**Hand-over note: catalogue dealer, ready-to-fly aircraft**

The customer sells to clubs, college field labs and survey hobbyists. They want a 7-inch long range FPV quadcopter, flown by live analogue video. It ships built and bound. The pilot adds the battery, its strap and the video antenna.

**Quantity and cost**
- 3,000 a year, at a works cost of no more than €260.

**Flight**
- No more than 640 g without battery.
- 2 kg of payload plus the battery, 28 N together.
- At that load: thrust of at least 1.8 times all-up weight for short climbs, and a 10-minute hover on a six-cell, 22.2 V, 8 Ah battery.
- Picture and control out to 8 km in clear view.
- Camera set by hand anywhere from level to 40° up.

**Strength and repair**
- The frame must take 27.5 N of upward thrust at each motor, because owners fit stronger motors later.
- Crash damage to the frame around a motor is repaired in the field with hand tools, without soldering.

**Size**
- It travels with propellers on and battery off, in a case 450 x 410 x 75 mm inside.

**Must accept the spares the dealer already stocks**
- Propellers: 5 mm bore on an M5 thread.
- Motors: four M3 screws on a 19 mm circle.
- Control boards: M3 screws, 30.5 mm square.
- Video transmitter: M2 holes, 20 mm square.
- Camera: 19 mm wide, an M2 thread in each side.
- Battery plug: XT60, 60 A continuous and 100 A in bursts.
- Video antenna: SMA. Goggles work at 5.8 GHz, handsets at 2.4 GHz.

**Surroundings**
- Dry weather, 0 to 35 °C, flown from short grass and hard ground.

Processes and suppliers are open.

# The design

## What the load asks of the rotors

Battery and payload weigh 28 N. With an aircraft of about 0.76 kg, all-up weight is near 35.5 N, so a climb at 1.8 times weight needs 64 N, or 16 N a rotor. The frame has its own, higher case: 27.5 N at each motor.

## Where four 7-inch discs can go

The propellers are 178 mm across. The case allows 450 x 410 mm, and its 75 mm height excludes long legs.

| Choice | Option | Result |
|---|---|---|
| Rotor layout | Plus, 187 mm between neighbours | Front motor stands 187 / √2 = 132 mm ahead of the centre, right in the nose camera's view |
| | Square X, 295 mm diagonal | Front blades strike the front standoffs by about 1 mm |
| | Square X, 228 mm sides | Clears the body, but each arm grows 14 mm |
| | **Wide X, 228 x 187 mm** | 406 x 365 mm swept, 9 mm between front and rear tips |
| Frame | One plate with four arms | One bent arm scraps the whole plate |
| | **Four separate arms, clamped** | Two root screws free an arm |
| Battery | Underneath | Needs legs of about 50 mm; too tall |
| | **On top** | 7 mm feet are enough |
| Frame material | Carbon laminate | Nearer 640 g, but still over; dearer sheet |
| | **Aluminium plate** | Cheaper, about 95 g heavier |

The cost aim decides the last row. Aluminium is about as stiff as woven carbon, so the outlines need not grow, but the mass target is lost. The extra weight raises hover power by about 4%, which the hover target can spare. The mass target cannot, so the check below reopens this choice.

## Arms and the plates that clamp them

The arm is 11.5 mm wide and 6 mm thick, and leaves the clamp 112 mm from the motor. At 27.5 N the stress is 27.5 x 112 / 69 mm³ = 45 MPa, against about 500 MPa for 7075-T6. The rest is for crashes: the arm yields at about 308 N at the motor. A 4 mm arm would yield at 137 N.

The arms lie between a short base plate and a long middle plate, both 3 mm. The plates' mid-planes are 9 mm apart, so a pair of arms pulls the base plate with 27.5 x 114 / 9 = 350 N, or 8 MPa beside its pocket. Lengthwise, two motors pull it with 2 x 27.5 x 93.5 / 9 = 571 N, or 16 MPa where the key holes leave about 35 mm²; 6061-T6 yields at about 275 MPa. The arm is flat, so turning it over gives the other hand: one shape serves all four corners.

Eight 35 mm standoffs carry the 2 mm top plate. Covered faces of the plates are pocketed to a 1 mm floor; arms and arm roots stay solid.

## Choosing the winding between thrust and plug

The drive is direct, from a 28 x 12 mm stator. At 900 rpm/V I estimate 18,400 rpm, 73 N in all and 87 A.

- 1,100 rpm/V would draw up to 87 x (1,100/900)³ = 159 A, beyond the XT60's burst rating.
- 750 rpm/V would give 73 x (750/900)² = 51 N, only 1.4 times weight.

At 900 rpm/V the motor gives 0.0106 N·m/A. The propeller needs 0.22 N·m; the motor offers 0.32 at 30 A and 0.42 at 40 A. Each controller channel has six 100 A transistors and carries about 22 A at full throttle.

Two 6 x 12 x 4 mm bearings carry the rotor. Thrust passes from the propeller nut through the shaft to a screw and washer at its foot, then through an O-ring to the lower bearing. The O-ring also preloads the pair. With the screw out, the bell lifts off.

## Nose, boards and tail

The camera sits between two 2 mm side plates whose tabs drop into both decks. Its two M2 screws are both pivot and clamp. The lens meets the decks only at 36° down and 88° up.

The speed controller and flight controller stand on silicone grommets amidships. For the 8 km link, a 3 W transmitter in a finned case lies behind them. Its SMA socket stands on the roof, and the receiver's dipole is tied across the tail.

## Materials and processes at 3,000 a year

| Pieces | Material | Process and what it asks |
|---|---|---|
| Arms | 7075-T6 | Routed, anodised; inside corners rounded |
| Plates, lips, camera plates | 6061-T6 | Routed, anodised; any pockets from one face |
| Standoffs | 6061-T6 | Turned, tapped at both ends |
| Motor base, bell cap | 7075-T6 | Turned, then milled |
| Flux ring | Steel S235 | Turned from tube, painted |
| Shaft | Stainless 420 | Turned, hardened, ground; run-outs for the wheel |
| Propellers | PA6-GF30 | Injection moulded, one mould a hand; draft |
| Landing feet | EPDM | Compression moulded |
| Battery pad | EPDM | Die-cut |
| Antenna mount | TPU | Injection moulded |
| Two control boards | FR4 | Etched, placed, reflowed |

Bought: wound stators, magnets, bearings, camera, transmitter, receiver, antenna, capacitor, plug, SMA jack, grommets, O-rings, cloth tape, ties and fasteners.

## Leads

Three 18 AWG leads lie along each arm under two tape wraps, then arch over to the controller's side pads. The 12 AWG battery leads pass through a tie round two standoffs, which keeps the plug's pull off the solder. Camera, receiver and transmitter have three, four and five wires, so their plugs cannot be swapped.

## Building and repairing it

1. Press the nuts into the middle plate, insert the stack screws, then clamp the arms with the base plate.
2. Add lips and standoffs, then the finished motors.
3. Fit and solder the speed controller; add flight controller, transmitter and receiver.
4. Drop in the camera cage, tie the leads and close the roof.
5. Bind the receiver, test without propellers, then fit them.

To change an arm, cut its tape, remove four motor screws and two root screws, and slide it out. The motor stays on its leads.

## Check against the brief

The model that follows still has the aluminium frame; the changes given under mass and weak spots are not drawn yet, and release waits for them.

- **Mass, 640 g:** missed; about 760 g estimated, 30 g of it leads, and the parts soldered on the two boards come on top. The arms and plates must be cut from carbon laminate instead, and thinner: as thick as now they give 760 - 95 = 665 g, and about 10 g more once the pockets, which would cut the plies, are filled. At least 35 g must then come off through thinner laminate or lighter parts elsewhere. The frame's strength, at 27.5 N a motor, under the 28 N load and in a crash, has to be worked out again, and the aircraft weighed.
- **Payload and battery, 28 N:** met by the aluminium top plate; at 2.1 times weight, midway between the inner standoffs, 28 x 2.1 x 68 / 4 / 6.7 mm³ = 149 MPa, against 275 MPa.
- **Climb, 1.8 times weight:** 73 / 35.5 = 2.1 by estimate, to be tested. It lasts 10 s; the flight controller then holds the current to 60 A, about 1.6 times weight.
- **Hover, 10 minutes:** over 13 minutes at an estimated 28 A, using 80% of the battery; to be tested.
- **27.5 N a motor:** met by the aluminium frame, with 45 MPa in the arm and 16 MPa in the base plate, against about 500 and 275 MPa; the O-ring's squeeze under that pull is to be tested.
- **Case:** met; 406 x 365 x 64 mm, with the plug highest.
- **8 km:** to be tested.
- **Tilt, 0 to 40°:** range met, with the lens free from 36° down to 88° up; the screws' torque, to turn by hand yet hold in flight, is to be set by test.
- **Stocked spares:** met; 5 mm nose with M5 thread, M3 on a 19 mm circle and 30.5 mm square, M2 on 20 mm square, 19 mm camera bay, XT60 at 87 of its 100 A, SMA, 5.8 and 2.4 GHz.
- **Field repair:** met, with fresh tape and a spare arm that already carries its foot on the face that corner needs.
- **€260:** not costed. Aluminium plate and the single arm shape serve it; the dearer laminate takes the first of these away, and the whole aircraft has to be costed with it.
- **Dry weather, 0 to 35 °C:** to be tested. The speed controller needs moving air, so no full-throttle runs on a still bench.

Other weak spots: the base screws clear the ground by only 2.4 mm, so stones can touch them; the feet must grow, for which the case leaves about 11 mm. The lens stands 6 to 7 mm ahead of its side plates, which must reach past it. There is no fuse or switch; pulling the plug isolates the aircraft, and the dealer has yet to be asked whether that is enough.

design.py (build123d, millimetres) builds the pieces and their assembly, and ends with product, the parts list, where each made piece names the folder of its shop programs. Its other words: bodies: what moves as one, the first standing still; joins: how the copies of a body hold; joints: a tree, each at 0 in the pose drawn; holds_by: the pair that keeps a setting, or hand, or load; flexible: thin and springy; stops: copies that meet at the end of a range; cables: drawn only; order: each copy with the way it comes from, and how far; show: about six seconds of the product at work; in_place: wound, tied or threaded where it sits; carries: the load of its use; yearly: how many are made in a year; spec: the ratings, loads, sizes and flows of such a product; drives: what moves each axis; tools: tool points with their payload; balances: it walks, flies, swims or balances. Part 1 of 2:

FILE: design.py
"""7-inch long range FPV quadcopter. The nose points to -y, the aircraft's left is +x."""

import functools
import math

from build123d import *


# ---------------------------------------------------------------- layout
MOTOR_X, MOTOR_Y = 114, 93.5
ARM_ANGLE = 32.5  # from the cross axis
# name: (side in x, side in y, sense from above, angle of the first blade)
ROTORS = {"front left": (1, -1, -1, 102), "front right": (-1, -1, 1, 94), "rear right": (-1, 1, -1, 46), "rear left": (1, 1, 1, 22)}

FOOT_H, ARM_T, BASE_T, MIDDLE_T, TOP_T, CAMERA_PLATE_T = 7, 6, 3, 3, 2, 2
FRONT_LIP_T, REAR_LIP_T, STANDOFF_L = 2.5, 1.5, 35
ARM_Z = FOOT_H
BASE_Z = ARM_Z - BASE_T
MIDDLE_Z = ARM_Z + ARM_T
DECK_Z = MIDDLE_Z + MIDDLE_T
TOP_Z = DECK_Z + STANDOFF_L
ROOF_Z = TOP_Z + TOP_T

M2_HOLE, M3_HOLE, PRESS_NUT_HOLE, HEAD_HOLE = 2.2, 3.2, 4.2, 6.2
INNER_POST, ARM_BOLT = (9.3, 34), (18, 25.5)  # the two root screws of an arm
FRONT_POST, REAR_POST = (15.6, -86), (10, 97)
STACK_PITCH, SMALL_PITCH = 30.5, 20  # standard board patterns
VTX_Y, SMA_Y = 63, 85

# ---------------------------------------------------------------- plates: corners as (x, y, radius), one half or quarter
ARM_W, MOTOR_PCD, SHAFT_HOLE = 11.5, 19, 7  # the motor's standard foot: four M3 on a 19 mm circle
ARM_TIP = 28.3  # where the flanks of the guard meet
ARM_PAD = [(-17, ARM_W / 2, 8), (-7.5, 12.2, 4), (0, 7.6, 3), (7, 11.8, 4), (19.5, 7.2, 25)]
ARM_ROOT = [(7, 38.5, 3), (0.1, 33, 1), (0.1, 25, 1), (10, 20.7, 5), (20.5, 20.7, 4), (23.3, 25, 4)]  # in the aircraft's axes
ARM_NECK = (-111.5, -109.5)  # where the two flanks run into the root
GUARD_WINDOW = [(10.3, 3.9, 2.2), (10.3, -3.9, 2.2), (26, 0, 1.7)]

BASE_EDGE = [(18, 9, 30), (19.4, 17.5, 8), (24.8, 25, 4), (18.5, 37.6, 5), (7, 40.3, 5), (2.5, 36.3, 3)]
BASE_KEY_HOLE, BASE_KEY_Y = 2.5, 25.5

MIDDLE_EDGE = [(12.5, -101, 3), (17.3, -96, 5), (19.8, -85.5, 8), (17.2, -77, 8), (17.2, -39, 4), (24, -25, 4), (19.4, -17.5, 8), (18, -9, 30),
               (18, 9, 30), (19.4, 17.5, 8), (24, 25, 4), (18.2, 37, 4), (18.5, 50.5, 4), (13.7, 56, 4), (13.7, 71, 4), (18.3, 75.5, 3),
               (18.3, 81.5, 3), (14, 85, 3), (14.5, 101.5, 4.4)]
MIDDLE_FRONT_WINDOW = [(0, -78.8, 3), (5.2, -76, 2), (5.2, -64, 2), (0, -58.3, 2)]
MIDDLE_REAR_WINDOW = [(0, 77.8, 2), (6, 81, 2), (6, 88, 2), (0, 95.5, 2)]
MIDDLE_SLOTS = [(0, 20, 7), (VTX_Y - 0.5, 22, 6)]  # y, length, width
MIDDLE_ROUNDS = [(-49, 7.5), (-25, 9)]  # y, diameter
TIE_HOLE = (4.8, -56.5)

TOP_EDGE = [(0, -86.2, 9), (9.3, -89.5, 7), (9.3, -97.3, 1), (13, -97.3, 1.5), (20.2, -90.5, 5), (20.2, -82.5, 5), (16, -78, 4), (16, -32.5, 6), (13.2, -24.5, 6),
            (13.2, 22, 6), (16.5, 31, 6), (16.5, 46, 8), (14.6, 55, 20), (12.3, 77, 6), (14.8, 84, 6), (14.8, 92, 8), (12.8, 100, 4), (7, 104, 1), (6.3, 92, 3)]
TOP_FRONT_WINDOW = [(0, -78.9, 1.5), (4.1, -74.2, 2), (4.1, -49.3, 2), (0, -44.7, 1.5)]
TOP_REAR_WINDOW = [(0, 39.6, 2.5), (8.3, 47, 3), (4.5, 70.5, 2.5), (0, 74.5, 2)]
MOUNT_PEG_X, MOUNT_PEG_HOLE, SMA_HOLE = 7, 2.5, 6.5
SMA_FLATS, SMA_SUNK, SMA_PLAY = 8, 1, 0.15  # the SMA jack's hexagon lies in a pocket, which keeps it from turning

FRONT_LIP_EDGE = [(0, -100.5, 15), (12, -102.8, 3), (17.6, -96, 6), (19.9, -85, 5), (13, -77.3, 2.5), (3, -83, 5)]
REAR_LIP_EDGE = [(0, 95.8, 3), (7, 92.2, 3), (14.5, 92.2, 4.4), (14.5, 101.5, 4.4)]

# Pockets in the covered faces lighten the metal plates; arms and arm roots stay solid
POCKET_FLOOR = 1
CENTRE_QUARTER = [(15, 10.5, 1.7), (10.5, 10.5, 2.5), (10.5, 19, 2)]
CENTRE_POCKET = [*[(x, -y, r) for x, y, r in reversed(CENTRE_QUARTER)], *CENTRE_QUARTER]
REAR_BAY_POCKET = [(12, 39.5, 2), (12, 49.5, 2), (6.8, 49.5, 3), (6.8, 75.5, 2)]
CAMERA_BAY_POCKET = [(7, -97, 2), (7, -81, 2)]
FRONT_LIP_POCKET = [(11, -97.5, 2), (11, -85.5, 2)]
TOP_POCKET = [(9.5, -28.5, 3), (9.5, 28.5, 3)]
RAIL_POCKET_AT, RAIL_POCKET_W, RAIL_POCKET_L, RAIL_POCKET_R = (10, -58.5), 8, 39, 2  # under the top plate, either side of its front window

# camera plate, as (y, z, radius); tabs as (from y, to y)
CAMERA_BAY = 19  # micro camera standard
CAMERA_PLATE_EDGE = [(-62, DECK_Z, 0), (-62, 22, 2), (-68, 26.5, 4), (-85, 27, 3), (-78, 44, 4), (-78, TOP_Z, 0), (-99.5, TOP_Z, 2), (-110, 35.5, 4), (-107, 26, 6), (-101, DECK_Z, 0)]
LOWER_TABS, UPPER_TAB = [(-74.5, -64.5), (-97.5, -91.5)], (-87, -81)
TAB_PLAY, RELIEF_R = 0.2, 0.85
CAMERA_SLOT_L, CAMERA_SLOT_PITCH, CAMERA_SLOT_SLANT = 5.2, 6, 30
PIVOT_Y, PIVOT_Z, TILT = -95, 31.5, 40
TILT_LEAST, TILT_MOST = -36, 88  # where the lens meets the two decks; 0 to 40 is flown

STANDOFF_D, STANDOFF_WAIST, STANDOFF_END, STANDOFF_THREAD, STANDOFF_DRILL = 6, 5, 6, 7, 9.5

FOOT_AT, FOOT_TOP, FOOT_SOLE = -19.3, 11, 9.5  # along the arm from the motor
WRAP_AT, WRAP_W, WRAP_T = (-33, -97.5), 13, 0.3
PAD_T, PAD_W, PAD_HORN = 2, 26, 3
PAD_FRONT, PAD_REAR, PAD_HORN_L = -26, 22, 5
PAD_EDGE = [(PAD_W / 2 - PAD_HORN, PAD_FRONT, 1), (PAD_W / 2 - PAD_HORN, PAD_FRONT - PAD_HORN_L, 1), (PAD_W / 2, PAD_FRONT - PAD_HORN_L, 1),
            (PAD_W / 2, PAD_REAR + PAD_HORN_L, 1), (PAD_W / 2 - PAD_HORN, PAD_REAR + PAD_HORN_L, 1), (PAD_W / 2 - PAD_HORN, PAD_REAR, 1)]
PAD_WINDOW = [(7, -17, 1), (7, 11.5, 1), (2, 11.5, 1), (2, -13.5, 1)]
MOUNT_T, MOUNT_PEG = 1.6, 2.4
MOUNT_EDGE = [(0, -6, 12), (10.5, -9, 1.5), (9, 0, 12), (10.5, 7.5, 1.5), (0, 5.8, 12)]

# ---------------------------------------------------------------- motor 2812; heights from the top of the arm
BEARING_D, BEARING_OD, BEARING_W = 6, 12, 4  # MR126ZZ
BEARING_SEAT_D, JOURNAL_D = BEARING_OD - 0.01, BEARING_D - 0.01  # outer rings pressed; the shaft slides in, and the O-ring preloads the pair
BALL_D, BALL_CIRCLE, INNER_RING_OD, SHIELD_D = 1.6, 9, 8, 10.4
LOWER_BEARING_Z, TUBE_TOP = 2.6, 20
UPPER_BEARING_Z = TUBE_TOP - BEARING_W
TUBE_D, TUBE_BORE, TUBE_SHOULDER_D = 13.96, 10.5, 15.4
MOTOR_FOOT_T, MOTOR_FOOT_D, MOTOR_LOBE_W, MOTOR_HUB_D, MOTOR_LOBE_R = 4, 25, 6, 16.4, 2.5
STATOR_D, STATOR_L, STATOR_BORE, STATOR_Z, SLOTS = 28, 12, 14, 7, 12
YOKE_D, TOOTH_W, SHOE_AT, SHOE_W = 17.2, 2.2, 12.9, 5.8
COIL = [(8.8, 1.1), (12.8, 2.15)]  # radius, depth of wire
TAIL_END, TAIL_ROOT = -12.5, -8.4  # the block where the leads join the winding; it fits between two lobes of the base and clocks the stator
BELL_D, RING_Z, RING_TOP = 34, 5.3, 21.2
RING_BORE, RING_LIP_BORE = 31.2, 30.2  # 1.4 of steel behind the magnets carries their flux at under 1.7 T
POLES, MAGNET_W, MAGNET_L, AIR_GAP, GLUE = 14, 5, 13, 0.25, 0.03
MAGNET_Z = STATOR_Z + (STATOR_L - MAGNET_L) / 2
SKIRT_D, SKIRT_BORE, SKIRT_Z = RING_BORE - 0.04, 29.2, 17  # bonded into the ring
NOTCH_W, NOTCH_TOP = MAGNET_W + 0.2, MAGNET_Z + MAGNET_L + 0.2
SERRATIONS, SERRATION_DEPTH = 12, 0.4  # V grooves in the propeller's seat, into which the hub beds
CAP_RIM_TOP, CAP_RIM_BEVEL, CAP_CROWN, CAP_BOSS_D, PROP_Z = 23.2, 1, 26.5, 10.5, 30
CAP_DISH, CAP_SEAT_Z, CAP_SEAT_D = 21.6, 24.2, 10
WINDOWS, SPOKE_W, WINDOW_IN, WINDOW_OUT, WINDOW_R, WINDOW_BEVEL = 8, 1.8, 6.8, 14.4, 1.3, 0.4
SHAFT_Z, SHAFT_TOP, COLLAR_D = 1.8, 45, 7.4
CAP_BORE, SHAFT_SEAT_D = 6, 6.01  # a light press with retaining compound; the propeller's nut clamps the cap on the collar
CAP_SINK = 0.6  # the serrations end in this countersink, clear of the press fit
NOSE_D, NOSE_THREAD, SHAFT_BORE = 5, 10, 2.5  # the nose is M5, for standard propellers of 5 mm bore
SHAFT_THREAD = 6.5
RELIEF_W, RELIEF_D = 0.8, 5.7  # run-outs for the grinding wheel
WASHER_T, LEAD_IN = 0.8, 0.3

# ---------------------------------------------------------------- propeller 7 x 4 x 3; heights from the underside of the hub
HUB_D, HUB_H, HUB_BORE, HUB_DRAFT = 13.6, 7.5, 5.1, 1
HUB_POCKETS, HUB_POCKET_D, HUB_POCKET_AT, HUB_POCKET_H = 6, 1.8, 4.6, 5
BLADES, BLADE_Z, CAMBER = 3, 3.3, 0.03
BLADE_EDGE = 0.5  # thickness of the rounded leading and trailing edges
# radius, leading edge, trailing edge, blade angle, thickness
BLADE = [(4, 3.6, -3.8, 30, 2.7), (9, 3.7, -4.4, 30, 2.6), (14, 4.7, -6.4, 30, 2.4), (21, 6.5, -8.7, 29, 2.1), (30, 7.7, -10, 25, 1.8),
         (42, 8, -10.3, 21, 1.6), (54, 7.4, -9.9, 16.5, 1.45), (66, 6.2, -8.5, 14, 1.3), (76, 4.9, -6.6, 12, 1.2), (83, 3.8, -4.8, 11, 1.1),
         (87, 3, -3.6, 10.5, 1), (88.9, 1.9, -2.6, 10.5, 1)]

# ---------------------------------------------------------------- electrics
ESC_W, ESC_T, FC_W, FC_T, BOARD_R = 45, 2, 37, 1.6, 3
GROMMET_HOLE, GROMMET_D, GROMMET_FLANGE, PRESS_NUT_H = 4, 6.2, 3.2, 1.5
GROMMET_H = 2 * GROMMET_FLANGE + FC_T
STACK_Z = DECK_Z + PRESS_NUT_H
ESC_Z = STACK_Z + (GROMMET_H - ESC_T) / 2
FC_Z = STACK_Z + GROMMET_H + GROMMET_FLANGE
PHASE_PAD_X, PHASE_PAD_Y, PHASE_HOLE = 20.7, (12.6, 7.6, 2.6), 1.7
ARCH_Y, ARCH_SLOPE = 24.3, 28  # the motor leads' crown, and their slope on to the pads
ESC_TAB_W, ESC_TAB_Y, ESC_TAB_R = 21, 28, 1.5  # the tab that carries the battery pads
BATTERY_PAD_X, BATTERY_PAD_Y, BATTERY_HOLE = 6.2, 24.9, 3.5
SOCKET_H, SOCKET_PITCH = 1.5, 1  # JST SH: height of the wires over the board
CAMERA_SOCKET_X, VTX_SOCKET_X, RX_SOCKET_X, USB_Y = -9, -8, 8, -5
CAN_D, CAN_L, CAN_LEAD_D, CAN_LEAD_PITCH, CAN_HOLE, CAN_HOLE_Y, CAN_LIFT = 10, 16, 0.6, 5, 0.9, 26.2, 1  # capacitor
VTX_W, VTX_L, VTX_FOOT, VTX_CASE, VTX_FIN = 33, 33, 2, 9, 6
VTX_SEAM_Z, VTX_SEAM_H = 6.5, 1.2  # the edge of its board, between the finned case and the lower cover
VTX_PORT = (8, -3, 21)  # the pigtail's elbow on top of the case
RX_W, RX_L, RX_H, RX_Y = 18, 10, 4, 85
SMA_D, SMA_THREAD, SMA_NUT_H, SMA_DROP = 6.35, 11, 2.3, 12  # SMA: 1/4-36, with 6.1 free above the nut where the standard asks 5.54
SMA_MOUTH_D, SMA_MOUTH_L, SMA_PIN_D = 4.6, 1.9, 0.9
SMA_Z = TOP_Z + SMA_SUNK
DIPOLE_L, DIPOLE_HUB_L, DIPOLE_HUB_D, DIPOLE_SKEW = 52, 16, 4.4, -15  # a sleeved half wave at 2.4 GHz
DIPOLE_X, TIE_X, TIE_W, TIE_T = -3, 3.5, 2.5, 0.8
PLUG_AT, PLUG_YAW, PLUG_PITCH = (-4.6, 123, 53), 11, 8
PLUG_W, PLUG_H, PLUG_L, PLUG_PINS, SHEATH_L = 8.1, 15.6, 16, 7.2, 10  # XT60
LENS_D, GLASS_D, LENS_FRONT, CAMERA_FRONT, CAMERA_BACK, CAMERA_WASHER_T = 17, 13, 20, 4, 10, 0.3
PHASE_D, POWER_D, SIGNAL_D, COAX_D = 2.3, 4.2, 0.8, 2.7  # 18, 12 and 28 AWG, RG405
LEAD_TIE_Y, LEAD_Z = 62, 47.5
ANCHOR_X, ANCHOR_Z, ANCHOR_SLOPE, ANCHOR_R = 3.4, 39.5, 50, 3.8  # the battery leads rise through a tie between the inner rear standoffs

UP = (Align.CENTER, Align.CENTER, Align.MIN)
DOWN = (Align.CENTER, Align.CENTER, Align.MAX)


# ---------------------------------------------------------------- helpers
def pair(x, y):
    return [(x, y), (-x, y)]


def four(x, y, about=0):
    return [(sx * x, about + sy * y) for sy in (-1, 1) for sx in (1, -1)]


def both_sides(half):
    """A whole outline from its half at +x."""
    return [*half, *[(-x, y, r) for x, y, r in reversed(half) if x]]


def outline(corners):
    """A face inside corners (x, y, radius)."""
    with BuildSketch(mode=Mode.PRIVATE) as sketch:
        with BuildLine():
            FilletPolyline(*[c[:2] for c in corners], radius=[c[2] for c in corners], close=True)
        make_face()
    face = sketch.face()
    return face if face.normal_at().Z > 0 else -face


def turned(profile):
    """The half section (radius, z) of a round piece."""
    return Face(Wire.make_polygon([(r, 0, z) for r, z in profile]))


def on_arm(x, y):
    """A point of the rear left quarter in the arm's own axes: from the motor, x outward."""
    return tuple(Vector(x - MOTOR_X, y - MOTOR_Y).rotate(Axis.Z, -ARM_ANGLE))[:2]


def tab_slot(ends):
    """The slots for one tab of both camera plates, with the cutter's reliefs."""
    length, width = ends[1] - ends[0] + TAB_PLAY, CAMERA_PLATE_T + TAB_PLAY
    with BuildSketch(mode=Mode.PRIVATE) as sketch:
        with Locations(*pair((CAMERA_BAY + CAMERA_PLATE_T) / 2, sum(ends) / 2)):
            Rectangle(width, length)
            with GridLocations(0, length - 2 * RELIEF_R, 1, 2):
                SlotCenterToCenter(width, 2 * RELIEF_R)
    return sketch.sketch


def pocket(half, thickness, under=False):
    """The room of a pocket in the top of a plate, or in its underside."""
    return Solid.extrude(Pos(Z=0 if under else POCKET_FLOOR) * outline(both_sides(half)), (0, 0, thickness - POCKET_FLOOR))


def holes(diameter, places):
    """Discs for round holes, as a sketch of their own."""
    with BuildSketch(mode=Mode.PRIVATE) as sketch:
        with Locations(*places):
            Circle(diameter / 2)
    return sketch.sketch


POSTS = [*pair(*FRONT_POST), *four(*INNER_POST), *pair(*REAR_POST)]
STACK = four(STACK_PITCH / 2, STACK_PITCH / 2)
VTX_HOLES = four(SMALL_PITCH / 2, SMALL_PITCH / 2, VTX_Y)
MOTOR_HOLES = [(MOTOR_PCD / 2 * math.cos(math.radians(a)), MOTOR_PCD / 2 * math.sin(math.radians(a))) for a in (45, 135, 225, 315)]


# ---------------------------------------------------------------- frame
def make_arm():
    flank = [*ARM_PAD[::-1], (ARM_NECK[0], ARM_W / 2, 6)]
    other = [(ARM_NECK[1], -ARM_W / 2, 4), *[(x, -y, r) for x, y, r in ARM_PAD]]
    with BuildPart() as arm:
        with BuildSketch():
            add(outline([(ARM_TIP, 0, 2.5), *flank, *[(*on_arm(x, y), r) for x, y, r in ARM_ROOT], *other]))
            add(outline(GUARD_WINDOW), mode=Mode.SUBTRACT)
            Circle(SHAFT_HOLE / 2, mode=Mode.SUBTRACT)
            with Locations(*MOTOR_HOLES, on_arm(*INNER_POST), on_arm(*ARM_BOLT)):
                Circle(M3_HOLE / 2, mode=Mode.SUBTRACT)
        extrude(amount=ARM_T)
    return arm.part


def make_base_plate():
    with BuildPart() as plate:
        with BuildSketch():
            add(outline(both_sides([*[(x, -y, r) for x, y, r in reversed(BASE_EDGE)], *BASE_EDGE])))
            add(holes(M3_HOLE, four(*INNER_POST) + four(*ARM_BOLT) + four(SMALL_PITCH / 2, SMALL_PITCH / 2)), mode=Mode.SUBTRACT)
            add(holes(HEAD_HOLE, STACK), mode=Mode.SUBTRACT)  # the key's way to the stack screws
            add(holes(BASE_KEY_HOLE, [(0, BASE_KEY_Y), (0, -BASE_KEY_Y)]), mode=Mode.SUBTRACT)
        extrude(amount=BASE_T)
        add(pocket(CENTRE_POCKET, BASE_T), mode=Mode.SUBTRACT)
    return plate.part


def make_middle_plate():
    with BuildPart() as plate:
        with BuildSketch():
            add(outline(both_sides(MIDDLE_EDGE)))
            for window in (MIDDLE_FRONT_WINDOW, MIDDLE_REAR_WINDOW):
                add(outline(both_sides(window)), mode=Mode.SUBTRACT)
            for y, length, width in MIDDLE_SLOTS:
                with Locations((0, y)):
                    SlotOverall(length, width, rotation=90, mode=Mode.SUBTRACT)
            for y, diameter in MIDDLE_ROUNDS:
                add(holes(diameter, [(0, y)]), mode=Mode.SUBTRACT)
            for tab in LOWER_TABS:
                add(tab_slot(tab), mode=Mode.SUBTRACT)
            add(holes(M3_HOLE, POSTS + four(SMALL_PITCH / 2, SMALL_PITCH / 2)), mode=Mode.SUBTRACT)
            add(holes(PRESS_NUT_HOLE, STACK + four(*ARM_BOLT)), mode=Mode.SUBTRACT)
            add(holes(M2_HOLE, VTX_HOLES + four(STACK_PITCH / 2, STACK_PITCH / 2, VTX_Y) + pair(*TIE_HOLE)), mode=Mode.SUBTRACT)
        extrude(amount=MIDDLE_T)
        for half in (CAMERA_BAY_POCKET, CENTRE_POCKET, REAR_BAY_POCKET):
            add(pocket(half, MIDDLE_T), mode=Mode.SUBTRACT)
    return plate.part


def make_top_plate():
    with BuildPart() as plate:
        with BuildSketch():
            add(outline(both_sides(TOP_EDGE)))
            for window in (TOP_FRONT_WINDOW, TOP_REAR_WINDOW):
                add(outline(both_sides(window)), mode=Mode.SUBTRACT)
            add(tab_slot(UPPER_TAB), mode=Mode.SUBTRACT)
            add(holes(M3_HOLE, POSTS), mode=Mode.SUBTRACT)
            add(holes(SMA_HOLE, [(0, SMA_Y)]), mode=Mode.SUBTRACT)
            add(holes(MOUNT_PEG_HOLE, pair(MOUNT_PEG_X, SMA_Y)), mode=Mode.SUBTRACT)
        extrude(amount=TOP_T)
        add(pocket(TOP_POCKET, TOP_T, under=True), mode=Mode.SUBTRACT)
        with BuildSketch():
            with Locations(*pair(*RAIL_POCKET_AT)):
                RectangleRounded(RAIL_POCKET_W, RAIL_POCKET_L, RAIL_POCKET_R)
        extrude(amount=TOP_T - POCKET_FLOOR, mode=Mode.SUBTRACT)
        with BuildSketch() as seat:
            with Locations((0, SMA_Y)):
                RegularPolygon((SMA_FLATS + SMA_PLAY) / 2, 6, major_radius=False, rotation=30)
            fillet(seat.vertices(), RELIEF_R)
        extrude(amount=SMA_SUNK, mode=Mode.SUBTRACT)
    return plate.part


def make_front_lip():
    with BuildPart() as plate:
        with BuildSketch():
            add(outline(both_sides(FRONT_LIP_EDGE)))
            add(holes(M3_HOLE, pair(*FRONT_POST)), mode=Mode.SUBTRACT)
        extrude(amount=FRONT_LIP_T)
        add(pocket(FRONT_LIP_POCKET, FRONT_LIP_T), mode=Mode.SUBTRACT)
    return plate.part


def make_rear_lip():
    with BuildPart() as plate:
        with BuildSketch():
            add(outline(both_sides(REAR_LIP_EDGE)))
            add(holes(M3_HOLE, pair(*REAR_POST)), mode=Mode.SUBTRACT)
        extrude(amount=REAR_LIP_T)
    return plate.part


def make_camera_plate():
    """Lies flat: its x is the aircraft's y, its y the height."""
    tabs = [(ends, DECK_Z, -(MIDDLE_T - 0.2)) for ends in LOWER_TABS] + [(UPPER_TAB, TOP_Z, TOP_T)]
    with BuildPart() as plate:
        with BuildSketch():
            add(outline(CAMERA_PLATE_EDGE))
            for (start, end), root, length in tabs:
                with Locations(((start + end) / 2, root + length / 2)):
                    Rectangle(end - start, abs(length))
                with Locations((start - RELIEF_R, root), (end + RELIEF_R, root)):
                    Circle(RELIEF_R, mode=Mode.SUBTRACT)
            with Locations(Location((PIVOT_Y, PIVOT_Z), -CAMERA_SLOT_SLANT)):  # the camera's screw lies at the rear end of the middle slot
                with Locations(*[(-(CAMERA_SLOT_L - M2_HOLE) / 2, k * CAMERA_SLOT_PITCH) for k in (-1, 0, 1)]):
                    SlotOverall(CAMERA_SLOT_L, M2_HOLE, mode=Mode.SUBTRACT)
        extrude(amount=CAMERA_PLATE_T)
    return plate.part


STANDOFF_PROFILE = [(STANDOFF_D / 2 - LEAD_IN, 0), (STANDOFF_D / 2, LEAD_IN), (STANDOFF_D / 2, STANDOFF_END), (STANDOFF_WAIST / 2, STANDOFF_END + 1.5)]


def make_standoff():
    with BuildPart() as post:
        revolve(turned([(0, 0), *STANDOFF_PROFILE, *[(r, STANDOFF_L - z) for r, z in reversed(STANDOFF_PROFILE)], (0, STANDOFF_L)]), Axis.Z)
        with Locations(Plane.XY, Plane((0, 0, STANDOFF_L), z_dir=(0, 0, -1))):
            Cylinder(3 / 2, STANDOFF_THREAD, align=UP, mode=Mode.SUBTRACT)
            Cylinder(2.5 / 2, STANDOFF_DRILL, align=UP, mode=Mode.SUBTRACT)
    return post.part


def make_landing_foot():
    with BuildPart() as foot:
        with BuildSketch():
            RectangleRounded(FOOT_SOLE, FOOT_SOLE, FOOT_SOLE / 2 - 0.5)
        with BuildSketch(Plane.XY.offset(FOOT_H)):
            RectangleRounded(FOOT_TOP, FOOT_TOP, 1.5)
        loft(ruled=True)
    return foot.part


def make_battery_pad():
    with BuildPart() as pad:
        with BuildSketch():
            add(outline(both_sides(PAD_EDGE)))
            add(outline(both_sides(PAD_WINDOW)), mode=Mode.SUBTRACT)
        extrude(amount=PAD_T)
    return pad.part


def make_antenna_mount():
    with BuildPart() as mount:
        with BuildSketch():
            add(outline(both_sides(MOUNT_EDGE)))
            Circle(SMA_HOLE / 2, mode=Mode.SUBTRACT)
        extrude(amount=MOUNT_T)
        with Locations(*pair(MOUNT_PEG_X, 0)):  # pegs that key it to the top plate
            Cone(MOUNT_PEG / 2 - 0.1, MOUNT_PEG / 2, TOP_T - 0.2, align=DOWN)
    return mount.part


def make_arm_wrap():
    """Tape round the arm and the three leads on it; z = 0 is the top of the arm."""
    def section(t):
        return outline(both_sides([(ARM_W / 2 + t, -ARM_T - t, t), (ARM_W / 2 + t, t / 2, t), (1.5 * PHASE_D + 0.2 + t / 2, PHASE_D + 0.1 + t, 0.5 + t)]))
    with BuildPart() as wrap:
        with BuildSketch(Plane.YZ):
            add(section(WRAP_T))
            add(section(0), mode=Mode.SUBTRACT)
        extrude(amount=WRAP_W / 2, both=True)
    return wrap.part


# ---------------------------------------------------------------- motor
def motor_foot():
    """The cross that carries the four screws."""
    with BuildSketch(mode=Mode.PRIVATE) as cross:
        for angle in (45, 135):
            SlotOverall(MOTOR_FOOT_D, MOTOR_LOBE_W, rotation=angle)
        Circle(MOTOR_HUB_D / 2)
        fillet([v for v in cross.vertices() if abs(math.hypot(v.X, v.Y) - MOTOR_HUB_D / 2) < 0.01 and abs(v.Y) > 0.1], MOTOR_LOBE_R)
    return cross.sketch


def make_motor_base():
    seat, tube, shoulder = BEARING_SEAT_D / 2, TUBE_D / 2, TUBE_SHOULDER_D / 2
    with BuildPart() as base:
        extrude(motor_foot(), amount=MOTOR_FOOT_T)
        revolve(turned([(0, 0), (shoulder, 0), (shoulder, STATOR_Z), (tube, STATOR_Z), (tube, TUBE_TOP - LEAD_IN), (tube - LEAD_IN, TUBE_TOP), (0, TUBE_TOP)]), Axis.Z)
        revolve(turned([(0, 0), (seat + LEAD_IN, 0), (seat, LEAD_IN), (seat, LOWER_BEARING_Z + BEARING_W), (TUBE_BORE / 2, LOWER_BEARING_Z + BEARING_W),
                        (TUBE_BORE / 2, UPPER_BEARING_Z), (seat, UPPER_BEARING_Z), (seat, TUBE_TOP - LEAD_IN), (seat + LEAD_IN, TUBE_TOP), (0, TUBE_TOP)]), Axis.Z, mode=Mode.SUBTRACT)
        with Locations(*MOTOR_HOLES):
            Cylinder(3 / 2, MOTOR_FOOT_T, align=UP, mode=Mode.SUBTRACT)
    return base.part


def make_stator_core():
    with BuildPart() as core:
        with BuildSketch(Plane.XY.offset(STATOR_Z)):
            with PolarLocations(SHOE_AT, SLOTS):
                Rectangle(2, SHOE_W, align=(Align.MIN, Align.CENTER))
                Rectangle(SHOE_AT - STATOR_BORE / 2, TOOTH_W, align=(Align.MAX, Align.CENTER))
            Circle(YOKE_D / 2)
            Circle(STATOR_D / 2, mode=Mode.INTERSECT)
            Circle(STATOR_BORE / 2, mode=Mode.SUBTRACT)
        extrude(amount=STATOR_L)
        chamfer(core.edges().filter_by(GeomType.CIRCLE).group_by(SortBy.RADIUS)[0], 0.2)
    return core.part


def make_winding():
    middle = STATOR_Z + STATOR_L / 2
    with BuildPart() as coil:
        for radius, depth in COIL:
            with BuildSketch(Plane.YZ.offset(radius)):
                with Locations((0, middle)):
                    RectangleRounded(TOOTH_W + 2 * depth, STATOR_L + 2 * depth, depth + 0.6)
        loft(ruled=True)
        with Locations((0, 0, middle)):
            Box(STATOR_D, TOOTH_W, STATOR_L, mode=Mode.SUBTRACT)
    with BuildPart() as winding:
        with PolarLocations(0, SLOTS):
            add(coil.part)
        with BuildSketch(Plane.XY.offset(STATOR_Z - 1.4)):  # the links between the coils
            Circle(COIL[0][0] + 0.9)
            Circle(COIL[0][0] - 0.3, mode=Mode.SUBTRACT)
        extrude(amount=0.8)
        with Locations((TAIL_END, 0, 0.2)):  # the three tails, where the leads are soldered on
            Box(TAIL_ROOT - TAIL_END, 3 * PHASE_D + 0.3, STATOR_Z - 1.2, align=(Align.MIN, Align.CENTER, Align.MIN))
    return winding.part


RING_INSIDE = [(RING_BORE / 2 + LEAD_IN, RING_TOP), (RING_BORE / 2, RING_TOP - LEAD_IN), (RING_BORE / 2, MAGNET_Z), (RING_LIP_BORE / 2, MAGNET_Z), (RING_LIP_BORE / 2, RING_Z)]
RING_BEVEL = [(BELL_D / 2 - LEAD_IN, RING_Z), (BELL_D / 2, RING_Z + LEAD_IN)]


def make_flux_ring():
    with BuildPart() as ring:
        revolve(turned([*RING_INSIDE, *RING_BEVEL, (BELL_D / 2, RING_TOP)]), Axis.Z)
    return ring.part


def make_magnet():
    with BuildPart() as magnet:
        with BuildSketch(Plane.XY.offset(MAGNET_Z)):
            Circle(RING_BORE / 2 - GLUE)
            Circle(STATOR_D / 2 + AIR_GAP, mode=Mode.SUBTRACT)
            Rectangle(BELL_D, MAGNET_W, align=(Align.MIN, Align.CENTER), mode=Mode.INTERSECT)
        extrude(amount=MAGNET_L)
        chamfer(magnet.edges().filter_by(Axis.Z).group_by(Axis.X)[-1], LEAD_IN)  # these edges lead it into its notch
        chamfer(magnet.edges().filter_by(GeomType.CIRCLE).group_by(SortBy.RADIUS)[-1], 0.2)
    return magnet.part


CAP_OUTSIDE = [(CAP_BOSS_D / 2 - LEAD_IN, PROP_Z), (CAP_BOSS_D / 2, PROP_Z - LEAD_IN), (CAP_BOSS_D / 2, CAP_CROWN), (BELL_D / 2 - CAP_RIM_BEVEL, CAP_RIM_TOP),
               (BELL_D / 2, CAP_RIM_TOP - CAP_RIM_BEVEL), (BELL_D / 2, RING_TOP)]
CAP_SKIRT = [(SKIRT_D / 2 - LEAD_IN, SKIRT_Z), (SKIRT_D / 2, SKIRT_Z + LEAD_IN), (SKIRT_D / 2, RING_TOP)]
CAP_INSIDE = [(SKIRT_BORE / 2, SKIRT_Z), (SKIRT_BORE / 2, CAP_DISH), (CAP_SEAT_D / 2, CAP_SEAT_Z), (CAP_BORE / 2 + LEAD_IN, CAP_SEAT_Z), (CAP_BORE / 2, CAP_SEAT_Z + LEAD_IN)]


def crown_height(radius):
    (inner, high), (outer, low) = CAP_OUTSIDE[2:4]
    return high + (low - high) * (radius - inner) / (outer - inner)


def cap_window():
    """One window between two spokes, about +x."""
    apex = SPOKE_W / 2 / math.sin(math.pi / WINDOWS)
    with BuildSketch(mode=Mode.PRIVATE) as window:
        Polygon((apex, 0), (apex + BELL_D, -BELL_D * math.tan(math.pi / WINDOWS)), (apex + BELL_D, BELL_D * math.tan(math.pi / WINDOWS)), align=None)
        Circle(WINDOW_OUT, mode=Mode.INTERSECT)
        Circle(WINDOW_IN, mode=Mode.SUBTRACT)
        fillet(window.vertices().filter_by(lambda v: abs(v.Y) > 0.1), WINDOW_R)
    return window.face()


def on_window_rim(spot):
    radius = math.hypot(spot.X, spot.Y)
    return WINDOW_IN - 0.01 < radius < WINDOW_OUT + 0.01 and abs(spot.Z - crown_height(radius)) < 0.01


def make_bell_cap():
    with BuildPart() as cap:
        revolve(turned([*CAP_OUTSIDE, *CAP_SKIRT[::-1], *CAP_INSIDE, (CAP_BORE / 2, PROP_Z - CAP_SINK), (CAP_BORE / 2 + CAP_SINK, PROP_Z)]), Axis.Z)
        with BuildSketch():
            with PolarLocations(0, WINDOWS):
                add(cap_window())
        extrude(amount=PROP_Z, mode=Mode.SUBTRACT)
        chamfer([edge for edge in cap.edges() if all(on_window_rim(edge @ t) for t in (0, 0.5, 1))], WINDOW_BEVEL)
        with PolarLocations(RING_BORE / 2 - 0.5, POLES):  # notches in the skirt space the magnets
            Box(3, NOTCH_W, NOTCH_TOP, align=UP, mode=Mode.SUBTRACT)
        with Locations((0, 0, PROP_Z + SERRATION_DEPTH)):
            with PolarLocations((CAP_BORE + CAP_BOSS_D) / 4, SERRATIONS):
                Box(3, *[2 * math.sqrt(2) * SERRATION_DEPTH] * 2, rotation=(45, 0, 0), mode=Mode.SUBTRACT)
    return cap.part


SEAT_TOP = PROP_Z - 0.5


def shaft_profile(stock=0):
    """From the foot to the nose; stock is left on the two ground diameters."""
    journal, seat, nose = JOURNAL_D / 2 + stock, SHAFT_SEAT_D / 2 + stock, NOSE_D / 2
    return [(journal - LEAD_IN, SHAFT_Z), (journal, SHAFT_Z + LEAD_IN), (journal, TUBE_TOP), (COLLAR_D / 2, TUBE_TOP), (COLLAR_D / 2, CAP_SEAT_Z), (seat, CAP_SEAT_Z),
            (seat, SEAT_TOP - LEAD_IN), (seat - LEAD_IN, SEAT_TOP), (nose, SEAT_TOP), (nose, SHAFT_TOP - 0.6), (nose - 0.6, SHAFT_TOP)]


def make_motor_shaft():
    with BuildPart() as shaft:
        revolve(turned([(0, SHAFT_Z), *shaft_profile(), (0, SHAFT_TOP)]), Axis.Z)
        with Locations((0, 0, SHAFT_Z)):
            Cylinder(3 / 2, SHAFT_THREAD, align=UP, mode=Mode.SUBTRACT)
            Cylinder(SHAFT_BORE / 2, SHAFT_TOP - SHAFT_Z, align=UP, mode=Mode.SUBTRACT)
        for z in (TUBE_TOP - RELIEF_W, CAP_SEAT_Z):
            with BuildSketch(Plane.XY.offset(z)):
                Circle(COLLAR_D / 2)
                Circle(RELIEF_D / 2, mode=Mode.SUBTRACT)
            extrude(amount=RELIEF_W, mode=Mode.SUBTRACT)
    return shaft.part


def make_bearing_inner():
    with BuildPart() as ring:
        Cylinder(INNER_RING_OD / 2, BEARING_W, align=UP)
        Hole(BEARING_D / 2)
        chamfer(ring.edges().filter_by(GeomType.CIRCLE).group_by(SortBy.RADIUS)[0], 0.15)
        with Locations((0, 0, BEARING_W / 2)):  # raceway
            Torus(BALL_CIRCLE / 2, BALL_D / 2 + 0.02, mode=Mode.SUBTRACT)
    return ring.part


def make_bearing_outer():
    """With its shields, and the row of balls that runs in the inner ring."""
    half = [(INNER_RING_OD / 2 + 0.1, 0.3), (SHIELD_D / 2, 0.3), (SHIELD_D / 2, 0), (BEARING_OD / 2, 0)]
    with BuildPart() as ring:
        revolve(turned([*half, *[(r, BEARING_W - z) for r, z in reversed(half)]]), Axis.Z)
        chamfer(ring.edges().filter_by(GeomType.CIRCLE).group_by(SortBy.RADIUS)[-1], 0.2)
        with Locations((0, 0, BEARING_W / 2)):
            Torus(BALL_CIRCLE / 2, BALL_D / 2)
    return ring.part


# ---------------------------------------------------------------- propellers
def blade_line(row, side):
    """Points from the leading to the trailing edge: the back (side 1), the face (-1) or the camber line (0)."""
    radius, lead, trail, angle, thickness = row
    points = []
    for s in (0, 0.06, 0.2, 0.4, 0.6, 0.8, 1):
        y = lead + s * (trail - lead) + (2 * s - 1) * BLADE_EDGE / 2
        depth = BLADE_EDGE + (thickness - BLADE_EDGE) * 2.6 * math.sqrt(s) * (1 - s)
        middle = Vector(radius, y, BLADE_Z + y * math.tan(math.radians(angle)) + 4 * CAMBER * (lead - trail) * s * (1 - s))
        points.append(middle + Vector(0, 0, side * depth / 2).rotate(Axis.X, angle))
    return points


def blade_curve(row, side):
    return Edge.make_spline(blade_line(row, side), parameters=[0, 0.08, 0.22, 0.41, 0.6, 0.8, 1])


def blade_section(row):
    back, face = blade_curve(row, 1), blade_curve(row, -1)
    ahead = Vector(0, 0.4, 0).rotate(Axis.X, row[3])
    ends = [Edge.make_three_point_arc(back @ t, (back @ t + face @ t) / 2 + ahead * edge, face @ t) for t, edge in ((0, BLADE_EDGE), (1, -BLADE_EDGE))]
    return Face(Wire([back, ends[1], face, ends[0]]))


@functools.cache
def make_propeller_ccw():
    taper = math.tan(math.radians(HUB_DRAFT))
    with BuildPart() as blade:
        loft([blade_section(row) for row in BLADE])
    with BuildPart() as propeller:
        revolve(turned([(0, 0), (HUB_D / 2 - BLADE_Z * taper, 0), (HUB_D / 2, BLADE_Z), (HUB_D / 2 - (HUB_H - BLADE_Z) * taper, HUB_H), (0, HUB_H)]), Axis.Z)
        with PolarLocations(0, BLADES):
            add(blade.part)
        Cone(HUB_BORE / 2 + HUB_H * taper / 2, HUB_BORE / 2, HUB_H, align=UP, mode=Mode.SUBTRACT)
        with PolarLocations(HUB_POCKET_AT, HUB_POCKETS, start_angle=30):
            Cone(HUB_POCKET_D / 2, HUB_POCKET_D / 2 - HUB_POCKET_H * taper, HUB_POCKET_H, align=UP, mode=Mode.SUBTRACT)
    return propeller.part


def make_propeller_cw():
    with BuildPart() as propeller:
        add(make_propeller_ccw())
        mirror(about=Plane.XZ, mode=Mode.REPLACE)
    return propeller.part


# ---------------------------------------------------------------- boards and bought electrics
def make_speed_controller():
    side, tab = ESC_W / 2, ESC_TAB_W / 2
    with BuildPart() as bare:
        with BuildSketch():
            add(outline(both_sides([(side, -side, BOARD_R), (side, side, BOARD_R), (tab, side, ESC_TAB_R), (tab, ESC_TAB_Y, ESC_TAB_R)])))
            add(holes(GROMMET_HOLE, STACK), mode=Mode.SUBTRACT)
            add(holes(CAN_HOLE, pair(CAN_LEAD_PITCH / 2, CAN_HOLE_Y)), mode=Mode.SUBTRACT)
            add(holes(BATTERY_HOLE, pair(BATTERY_PAD_X, BATTERY_PAD_Y)), mode=Mode.SUBTRACT)
        extrude(amount=ESC_T)
    return bare.part


def make_flight_controller():
    with BuildPart() as bare:
        with BuildSketch():
            RectangleRounded(FC_W, FC_W, BOARD_R)
            add(holes(GROMMET_HOLE, STACK), mode=Mode.SUBTRACT)
        extrude(amount=FC_T)
    return bare.part


def make_grommet():
    flange, neck = GROMMET_D / 2, GROMMET_HOLE / 2
    half = [(3 / 2, 0), (flange - 0.5, 0), (flange, 0.5), (flange, GROMMET_FLANGE), (neck, GROMMET_FLANGE)]
    with BuildPart() as grommet:
        revolve(turned([*half, *[(r, GROMMET_H - z) for r, z in reversed(half)]]), Axis.Z)
    return grommet.part


def make_capacitor():
    """Lies against the speed controller's rear edge, clear of the frame; the origin is the middle of its sealed end."""
    reach = CAN_HOLE_Y - ESC_TAB_Y
    with BuildPart() as lead:
        with BuildLine(Plane.YZ):
            FilletPolyline((0, 0), (reach, 0), (reach, -CAN_LIFT - ESC_T - 0.5), radius=0.6)
        with BuildSketch(Plane.XZ):
            Circle(CAN_LEAD_D / 2)
        sweep()
    with BuildPart() as can:
        with BuildSketch(Plane.XZ):
            Circle(CAN_D / 2)
        extrude(amount=-CAN_L)
        fillet(can.edges().filter_by(GeomType.CIRCLE), 0.6)
        with Locations(*pair(CAN_LEAD_PITCH / 2, 0)):
            add(lead.part)
    return can.part


GLASS_RIM = [(GLASS_D / 2, 1 - LENS_FRONT), (GLASS_D / 2 + 0.6, 1 - LENS_FRONT), (GLASS_D / 2 + 0.6, 2 - LENS_FRONT), (0, 2 - LENS_FRONT)]


def make_camera():
    """Looks along -y; the origin is its pivot."""
    with BuildPart() as camera:
        with BuildSketch(Plane.XZ.offset(-CAMERA_BACK)):
            RectangleRounded(CAMERA_BAY, CAMERA_BAY, 2)
        extrude(amount=CAMERA_BACK + CAMERA_FRONT)
        with BuildSketch():  # lens holder, lock ring and barrel
            Polygon((0, -CAMERA_FRONT), (7.5, -CAMERA_FRONT), (7.5, -7), (6.5, -7), (6.5, -10), (LENS_D / 2, -12.5), (LENS_D / 2, 0.6 - LENS_FRONT),
                    (LENS_D / 2 - 0.6, -LENS_FRONT), (GLASS_D / 2, -LENS_FRONT), *GLASS_RIM, align=None)
        revolve(axis=Axis.Y)
        with Locations((0, CAMERA_BACK, 5)):  # socket
            Box(6, 3, 3)
        with Locations(Plane.YZ.offset(CAMERA_BAY / 2), Plane.ZY.offset(CAMERA_BAY / 2)):
            Cylinder(2 / 2, 4, align=DOWN, mode=Mode.SUBTRACT)
    return camera.part


def make_camera_glass():
    with BuildPart() as glass:
        with BuildSketch():
            with BuildLine():
                Polyline(*GLASS_RIM, (0, -LENS_FRONT - 0.4))
                TangentArc((0, -LENS_FRONT - 0.4), GLASS_RIM[0], tangent=(1, 0))
            make_face()
        revolve(axis=Axis.Y)
    return glass.part


def make_video_transmitter():
    case_top = VTX_FOOT + VTX_CASE
    with BuildPart() as unit:
        with BuildSketch(Plane.XY.offset(VTX_FOOT)):
            RectangleRounded(VTX_W, VTX_L, 2.5)
        extrude(amount=VTX_CASE)
        with BuildSketch(Plane.XY.offset(VTX_SEAM_Z)):
            Rectangle(VTX_W, VTX_L)
            RectangleRounded(VTX_W - 1, VTX_L - 1, 2, mode=Mode.SUBTRACT)
        extrude(amount=-VTX_SEAM_H, mode=Mode.SUBTRACT)
        with Locations((0, 0, case_top)):
            with GridLocations(3, 0, 10, 1):
                Box(1.2, VTX_L - 2, VTX_FIN, align=UP)
        with Locations((*VTX_PORT[:2], case_top)):  # MMCX socket with the pigtail's elbow
            Cylinder(2.2, VTX_PORT[2] - case_top + 2.2, align=UP)
        with Locations((VTX_SOCKET_X - 2, -VTX_L / 2, case_top - 2)):  # socket
            Box(7, 2, 3)
        with GridLocations(SMALL_PITCH, SMALL_PITCH, 2, 2):
            Cylinder(2.3, VTX_FOOT, align=UP)
            Cylinder(2 / 2, 6, align=UP, mode=Mode.SUBTRACT)
    return unit.part


def make_receiver():
    with BuildPart() as unit:
        Box(RX_W, RX_L, RX_H, align=UP)
        fillet(unit.edges().filter_by(Axis.X), 1.2)
    return unit.part


def make_t_antenna():
    with BuildPart() as antenna:
        Cylinder(0.7, DIPOLE_L, rotation=(0, 90, 0))
        Cylinder(DIPOLE_HUB_D / 2, DIPOLE_HUB_L, rotation=(0, 90, 0))
        Cylinder(1.5, 4.5, align=UP)
    return antenna.part


TAIL_Y = REAR_LIP_EDGE[-1][1]
DIPOLE_Y = TAIL_Y + 0.1 + DIPOLE_HUB_D / 2 * math.cos(math.radians(DIPOLE_SKEW)) - DIPOLE_HUB_L / 2 * math.sin(math.radians(DIPOLE_SKEW))
DIPOLE_Z = DECK_Z - DIPOLE_HUB_D / 2


def make_antenna_tie():
    """Round the tail of the frame and the antenna's hub; x = 0 is the middle of the band."""
    front, low = 91, MIDDLE_Z - REAR_LIP_T
    back = DIPOLE_Y + (TIE_X - TIE_W / 2 - DIPOLE_X) * math.tan(math.radians(DIPOLE_SKEW)) + DIPOLE_HUB_D / 2 / math.cos(math.radians(DIPOLE_SKEW))
    def loop(t):
        return outline([(front - t, low - t, t), (back + t, low - t, 2 + t), (back + t, DECK_Z + t, 2 + t), (front - t, DECK_Z + t, t)])
    with BuildPart() as tie:
        with BuildSketch(Plane.YZ):
            add(loop(TIE_T))
            add(loop(0), mode=Mode.SUBTRACT)
        extrude(amount=TIE_W / 2, both=True)
        with Locations((0, back + TIE_T / 2, DIPOLE_Z)):
            Box(4.4, 3.5, 4, align=(Align.CENTER, Align.MIN, Align.CENTER))
    return tie.part


def make_lead_tie():
    with BuildPart() as tie:
        with BuildSketch(Plane.XZ):
            SlotCenterToCenter(POWER_D, POWER_D + 2 * TIE_T)
            with Locations((0, -POWER_D / 2 - TIE_T - 1.3)):
                Rectangle(4, 3)
            SlotCenterToCenter(POWER_D, POWER_D, mode=Mode.SUBTRACT)
        extrude(amount=TIE_W / 2, both=True)
    return tie.part


def make_lead_anchor():
    """A tie drawn tight round two standoffs, which pinches the battery leads between its strands."""
    def loop(t):
        with BuildSketch(mode=Mode.PRIVATE) as band:
            for x, radius in ((INNER_POST[0], STANDOFF_WAIST / 2), (ANCHOR_X, ANCHOR_R)):
                add(holes(2 * (radius + t), pair(x, 0)))
            make_hull()
        return band.sketch
    with BuildPart() as tie:
        with BuildSketch():
            add(loop(TIE_T))
            add(loop(0), mode=Mode.SUBTRACT)
        extrude(amount=TIE_W / 2, both=True)
        with Locations((0, -ANCHOR_R - TIE_T / 2, 0)):
            Box(4, 3.5, 4.4, align=(Align.CENTER, Align.MAX, Align.CENTER))
    return tie.part


def make_sma_socket():
    """Right-angle bulkhead jack; z = 0 is the shoulder of its hexagon."""
    with BuildPart() as jack:
        with BuildSketch():
            RegularPolygon(SMA_FLATS / 2, 6, major_radius=False, rotation=30)
            Circle(SMA_FLATS / 2 + 0.45, mode=Mode.INTERSECT)
        extrude(amount=-2)
        Cylinder(SMA_D / 2, SMA_THREAD, align=UP)
        chamfer(jack.edges().sort_by(Axis.Z)[-1], LEAD_IN)
        Cylinder(2.6, SMA_DROP + 2.4, align=DOWN)
        with Locations(Plane.ZY.shift_origin((0, 0, -SMA_DROP))):
            Cylinder(1.9, 5, align=UP)
        with Locations((0, 0, SMA_THREAD)):
            Cylinder(SMA_MOUTH_D / 2, SMA_MOUTH_L + 3, align=DOWN, mode=Mode.SUBTRACT)
    return jack.part


def make_sma_insulator():
    with BuildPart() as insulator:
        with Locations((0, 0, SMA_THREAD - SMA_MOUTH_L)):
            Cylinder(SMA_MOUTH_D / 2, 3, align=DOWN)
            Cylinder(SMA_PIN_D / 2, 2.7, align=DOWN, mode=Mode.SUBTRACT)
    return insulator.part


def make_sma_nut():
    with BuildPart() as nut:
        Cylinder(5.2, 0.6, align=UP)
        with BuildSketch():
            RegularPolygon(SMA_FLATS / 2, 6, major_radius=False)
        extrude(amount=SMA_NUT_H)
        Hole(SMA_D / 2)
    return nut.part


def plug_section(less=0):
    """XT60: two corners are cut off as its key."""
    x, z = PLUG_W / 2 - less, PLUG_H / 2 - less
    return outline(both_sides([(x, -z, 0.5), (x, z - 2.4, 0.5), (x - 2.4, z, 0.5)]))


def make_battery_plug():
    """Opens toward +y; y = 0 is the back of its sheath."""
    with BuildPart() as plug:
        with BuildSketch(Plane.XZ.offset(-SHEATH_L)):
            add(plug_section())
        extrude(amount=-PLUG_L)
        with BuildSketch(Plane.XZ.offset(-SHEATH_L - PLUG_L)):
            add(plug_section(0.7))
            with GridLocations(0, PLUG_PINS, 1, 2):
                Circle(3.5 / 2, mode=Mode.SUBTRACT)
        extrude(amount=8, mode=Mode.SUBTRACT)
        with Locations(*[(x, SHEATH_L + 4, -1) for x in (PLUG_W / 2, -PLUG_W / 2)]):  # grip ribs
            with GridLocations(0, 1.5, 1, 4):
                Box(0.8, 0.8, 9, mode=Mode.SUBTRACT)
    return plug.part


def make_plug_sheath():
    with BuildPart() as sheath:
        with BuildSketch(Plane.XZ):
            RectangleRounded(PLUG_W - 1.6, PLUG_H - 2, 2.5)
        with BuildSketch(Plane.XZ.offset(-SHEATH_L)):
            RectangleRounded(PLUG_W, PLUG_H, 2.5)
        loft(ruled=True)
    return sheath.part

# ---------------------------------------------------------------- standard parts
def make_button_screw(length):
    with BuildPart() as screw:
        with BuildSketch(Plane.XZ):
            with BuildLine():
                Polyline((1.15, 1.65), (0, 1.65), (0, -length), (1.15, -length), (1.5, 0.35 - length), (1.5, 0), (2.85, 0), (2.85, 0.25))
                RadiusArc((2.85, 0.25), (1.15, 1.65), -3)
            make_face()
        revolve(axis=Axis.Z)
        with BuildSketch(Plane.XY.offset(1.65)):
            RegularPolygon(1, 6, major_radius=False)
        extrude(amount=-1.1, mode=Mode.SUBTRACT)
    return screw.part


def make_cap_screw(length):
    d, head, key = 2, 3.8, 1.5  # M2
    with BuildPart() as screw:
        Cylinder(head / 2, d, align=UP)
        chamfer(screw.edges().sort_by(Axis.Z)[-1], d / 10)
        Cylinder(d / 2, length, align=DOWN)
        with BuildSketch(Plane.XY.offset(d)):
            RegularPolygon(key / 2, 6, major_radius=False)
        extrude(amount=-0.55 * d, mode=Mode.SUBTRACT)
    return screw.part


def make_lock_nut(d, flats, hexagon, height, flange=0):
    with BuildPart() as nut:
        with BuildSketch():
            RegularPolygon(flats / 2, 6, major_radius=False)
        extrude(amount=hexagon)
        revolve(turned([(0, 0), (flats / 2 - 0.2, 0), (flats / 2 - 0.2, height - 0.6), (flats / 2 - 0.7, height), (0, height)]), Axis.Z)
        if flange:
            revolve(turned([(0, 0), (flange / 2, 0), (flange / 2, 1), (flats / 2 - 0.2, 1.9), (0, 1.9)]), Axis.Z)
        Hole(d / 2)
    return nut.part


def make_press_nut():
    with BuildPart() as nut:
        Cylinder(6.3 / 2, PRESS_NUT_H, align=UP)
        Cylinder(PRESS_NUT_HOLE / 2, 0.9, align=DOWN)
        Hole(3 / 2)
    return nut.part


def make_washer(bore, diameter, thickness):
    with BuildPart() as washer:
        Cylinder(diameter / 2, thickness, align=UP)
        Hole(bore / 2)
    return washer.part


def make_o_ring():
    with BuildPart() as ring:
        Torus(BEARING_D / 2 + 0.5, 0.5)
    return ring.part


# ---------------------------------------------------------------- places
def heading(sx, sy):
    return math.degrees(math.atan2(sy * math.sin(math.radians(ARM_ANGLE)), sx * math.cos(math.radians(ARM_ANGLE))))


MOUNTS = [Location((sx * MOTOR_X, sy * MOTOR_Y, MIDDLE_Z), heading(sx, sy)) for sx, sy, _, _ in ROTORS.values()]  # on top of each arm, x outward
BELLS = [Location((sx * MOTOR_X, sy * MOTOR_Y, MIDDLE_Z), angle) for sx, sy, _, angle in ROTORS.values()]
ARMS = [mount * (Pos(Z=-ARM_T) if sx == sy else Rot(X=180)) for mount, (sx, sy, _, _) in zip(MOUNTS, ROTORS.values())]
SENSES = [sense for _, _, sense, _ in ROTORS.values()]
FLIP = Rot(X=180)
CAMERA = Pos(0, PIVOT_Y, PIVOT_Z) * Rot(X=-TILT)
CHEEKS = [CAMERA * Rot(Y=side * 90) * Pos(Z=CAMERA_BAY / 2 + CAMERA_PLATE_T) for side in (1, -1)]  # outside the camera plates, on the pivot
PLUG = Pos(*PLUG_AT) * Rot(Z=PLUG_YAW) * Rot(X=PLUG_PITCH)
DIPOLE = Location((DIPOLE_X, DIPOLE_Y, DIPOLE_Z), DIPOLE_SKEW)

if __name__ == "__main__":
    arm, camera_plate, standoff, foot, wrap = make_arm(), make_camera_plate(), make_standoff(), make_landing_foot(), make_arm_wrap()
    motor_base, core, winding, inner, outer = make_motor_base(), make_stator_core(), make_winding(), make_bearing_inner(), make_bearing_outer()
    ring, magnet, cap, shaft, washer, o_ring = make_flux_ring(), make_magnet(), make_bell_cap(), make_motor_shaft(), make_washer(M3_HOLE, 9, WASHER_T), make_o_ring()
    ccw, cw, grommet, press_nut = make_propeller_ccw(), make_propeller_cw(), make_grommet(), make_press_nut()
    button = {length: make_button_screw(length) for length in (5, 6, 8, 10, 14, 16, 25)}
    camera_screw, vtx_screw, camera_washer = make_cap_screw(5), make_cap_screw(6), make_washer(M2_HOLE, 5, CAMERA_WASHER_T)
    stack_nut, prop_nut = make_lock_nut(3, 5.5, 2.4, 4), make_lock_nut(5, 8, 5, 7.1, 11.8)
    assembly = Compound(children=[
        Pos(Z=MIDDLE_Z) * make_middle_plate(),  # Middle plate-1
        Pos(Z=BASE_Z) * make_base_plate(),  # Base plate-1
        Pos(Z=TOP_Z) * make_top_plate(),  # Top plate-1
        Pos(Z=MIDDLE_Z - FRONT_LIP_T) * make_front_lip(),  # Front lip-1
        Pos(Z=MIDDLE_Z - REAR_LIP_T) * make_rear_lip(),  # Rear lip-1
        *[place * arm for place in ARMS],  # Arm
        *[Plane.YZ.offset(x).location * camera_plate for x in (CAMERA_BAY / 2, -CAMERA_BAY / 2 - CAMERA_PLATE_T)],  # Camera plate
        *[Pos(x, y, DECK_Z) * standoff for x, y in POSTS],  # Standoff
        *[Pos(x, y, DECK_Z) * press_nut for x, y in four(*ARM_BOLT) + STACK],  # Press nut
        *[Pos(x, y, BASE_Z) * FLIP * button[14] for x, y in four(*ARM_BOLT)],  # Arm screw
        *[Pos(x, y, BASE_Z) * FLIP * button[16] for x, y in four(*INNER_POST)],  # Post screw
        *[Pos(x, y, MIDDLE_Z - FRONT_LIP_T) * FLIP * button[10] for x, y in pair(*FRONT_POST)],  # Front lip screw
        *[Pos(x, y, MIDDLE_Z - REAR_LIP_T) * FLIP * button[8] for x, y in pair(*REAR_POST)],  # Rear lip screw
        *[Pos(x, y, ROOF_Z) * button[6] for x, y in POSTS],  # Top screw
        *[mount * Pos(FOOT_AT, 0, -MIDDLE_Z) * foot for mount in MOUNTS],  # Landing foot
        *[mount * Pos(X=x) * wrap for mount in MOUNTS for x in WRAP_AT],  # Arm wrap
        Pos(Z=ROOF_Z) * make_battery_pad(),  # Battery pad-1
        *[mount * motor_base for mount in MOUNTS],  # Motor base
        *[mount * Pos(x, y, -ARM_T) * FLIP * button[10] for mount in MOUNTS for x, y in MOTOR_HOLES],  # Motor screw
        *[mount * core for mount in MOUNTS],  # Stator core
        *[mount * winding for mount in MOUNTS],  # Winding
        *[mount * Pos(Z=z) * outer for mount in MOUNTS for z in (LOWER_BEARING_Z, UPPER_BEARING_Z)],  # Bearing outer ring
        *[bell * Pos(Z=z) * inner for bell in BELLS for z in (LOWER_BEARING_Z, UPPER_BEARING_Z)],  # Bearing inner ring
        *[bell * shaft for bell in BELLS],  # Motor shaft
        *[bell * cap for bell in BELLS],  # Bell cap
        *[bell * ring for bell in BELLS],  # Flux ring
        *[bell * Rot(Z=k * 360 / POLES) * magnet for bell in BELLS for k in range(POLES)],  # Magnet
        *[bell * Pos(Z=(SHAFT_Z + LOWER_BEARING_Z) / 2) * o_ring for bell in BELLS],  # O-ring
        *[bell * Pos(Z=SHAFT_Z - WASHER_T) * washer for bell in BELLS],  # Shaft washer
        *[bell * Pos(Z=SHAFT_Z - WASHER_T) * FLIP * button[5] for bell in BELLS],  # Shaft screw
        *[bell * Pos(Z=PROP_Z) * cw for bell, sense in zip(BELLS, SENSES) if sense < 0],  # Propeller CW
        *[bell * Pos(Z=PROP_Z) * ccw for bell, sense in zip(BELLS, SENSES) if sense > 0],  # Propeller CCW
        *[bell * Pos(Z=PROP_Z + HUB_H) * prop_nut for bell in BELLS],  # Propeller nut
        *[Pos(x, y, MIDDLE_Z) * FLIP * button[25] for x, y in STACK],  # Stack screw
        *[Pos(x, y, STACK_Z + k * GROMMET_H) * grommet for k in (0, 1) for x, y in STACK],  # Grommet
        *[Pos(x, y, STACK_Z + 2 * GROMMET_H) * stack_nut for x, y in STACK],  # Stack nut
        Pos(Z=ESC_Z) * make_speed_controller(),  # Speed controller-1
        Pos(Z=FC_Z) * make_flight_controller(),  # Flight controller-1
        Pos(0, ESC_TAB_Y, ESC_Z + ESC_T + CAN_LIFT) * make_capacitor(),  # Capacitor-1
        CAMERA * make_camera(),  # Camera-1
        CAMERA * make_camera_glass(),  # Camera glass-1
        *[cheek * camera_washer for cheek in CHEEKS],  # Camera washer
        *[cheek * Pos(Z=CAMERA_WASHER_T) * camera_screw for cheek in CHEEKS],  # Camera screw
        Pos(0, VTX_Y, DECK_Z) * make_video_transmitter(),  # Video transmitter-1
        *[Pos(x, y, MIDDLE_Z) * FLIP * vtx_screw for x, y in VTX_HOLES],  # Transmitter screw
        Pos(0, RX_Y, DECK_Z) * make_receiver(),  # Receiver-1
        DIPOLE * make_t_antenna(),  # T antenna-1
        Pos(X=TIE_X) * make_antenna_tie(),  # Antenna tie-1
        Pos(0, SMA_Y, ROOF_Z) * make_antenna_mount(),  # Antenna mount-1
        Pos(0, SMA_Y, SMA_Z) * make_sma_socket(),  # SMA socket-1
        Pos(0, SMA_Y, SMA_Z) * make_sma_insulator(),  # SMA insulator-1
        Pos(0, SMA_Y, ROOF_Z + MOUNT_T) * make_sma_nut(),  # SMA nut-1
        Pos(0, LEAD_TIE_Y, LEAD_Z) * make_lead_tie(),  # Lead tie-1
        Pos(0, INNER_POST[1], ANCHOR_Z) * make_lead_anchor(),  # Lead anchor-1
        PLUG * make_battery_plug(),  # Battery plug-1
        PLUG * make_plug_sheath(),  # Plug sheath-1
    ])


# ---------------------------------------------------------------- wiring
def point(place, *xyz):
    return list((place * Pos(*xyz)).position)


def way(place, *xyz):
    return list((place * Pos(*xyz)).position - place.position)
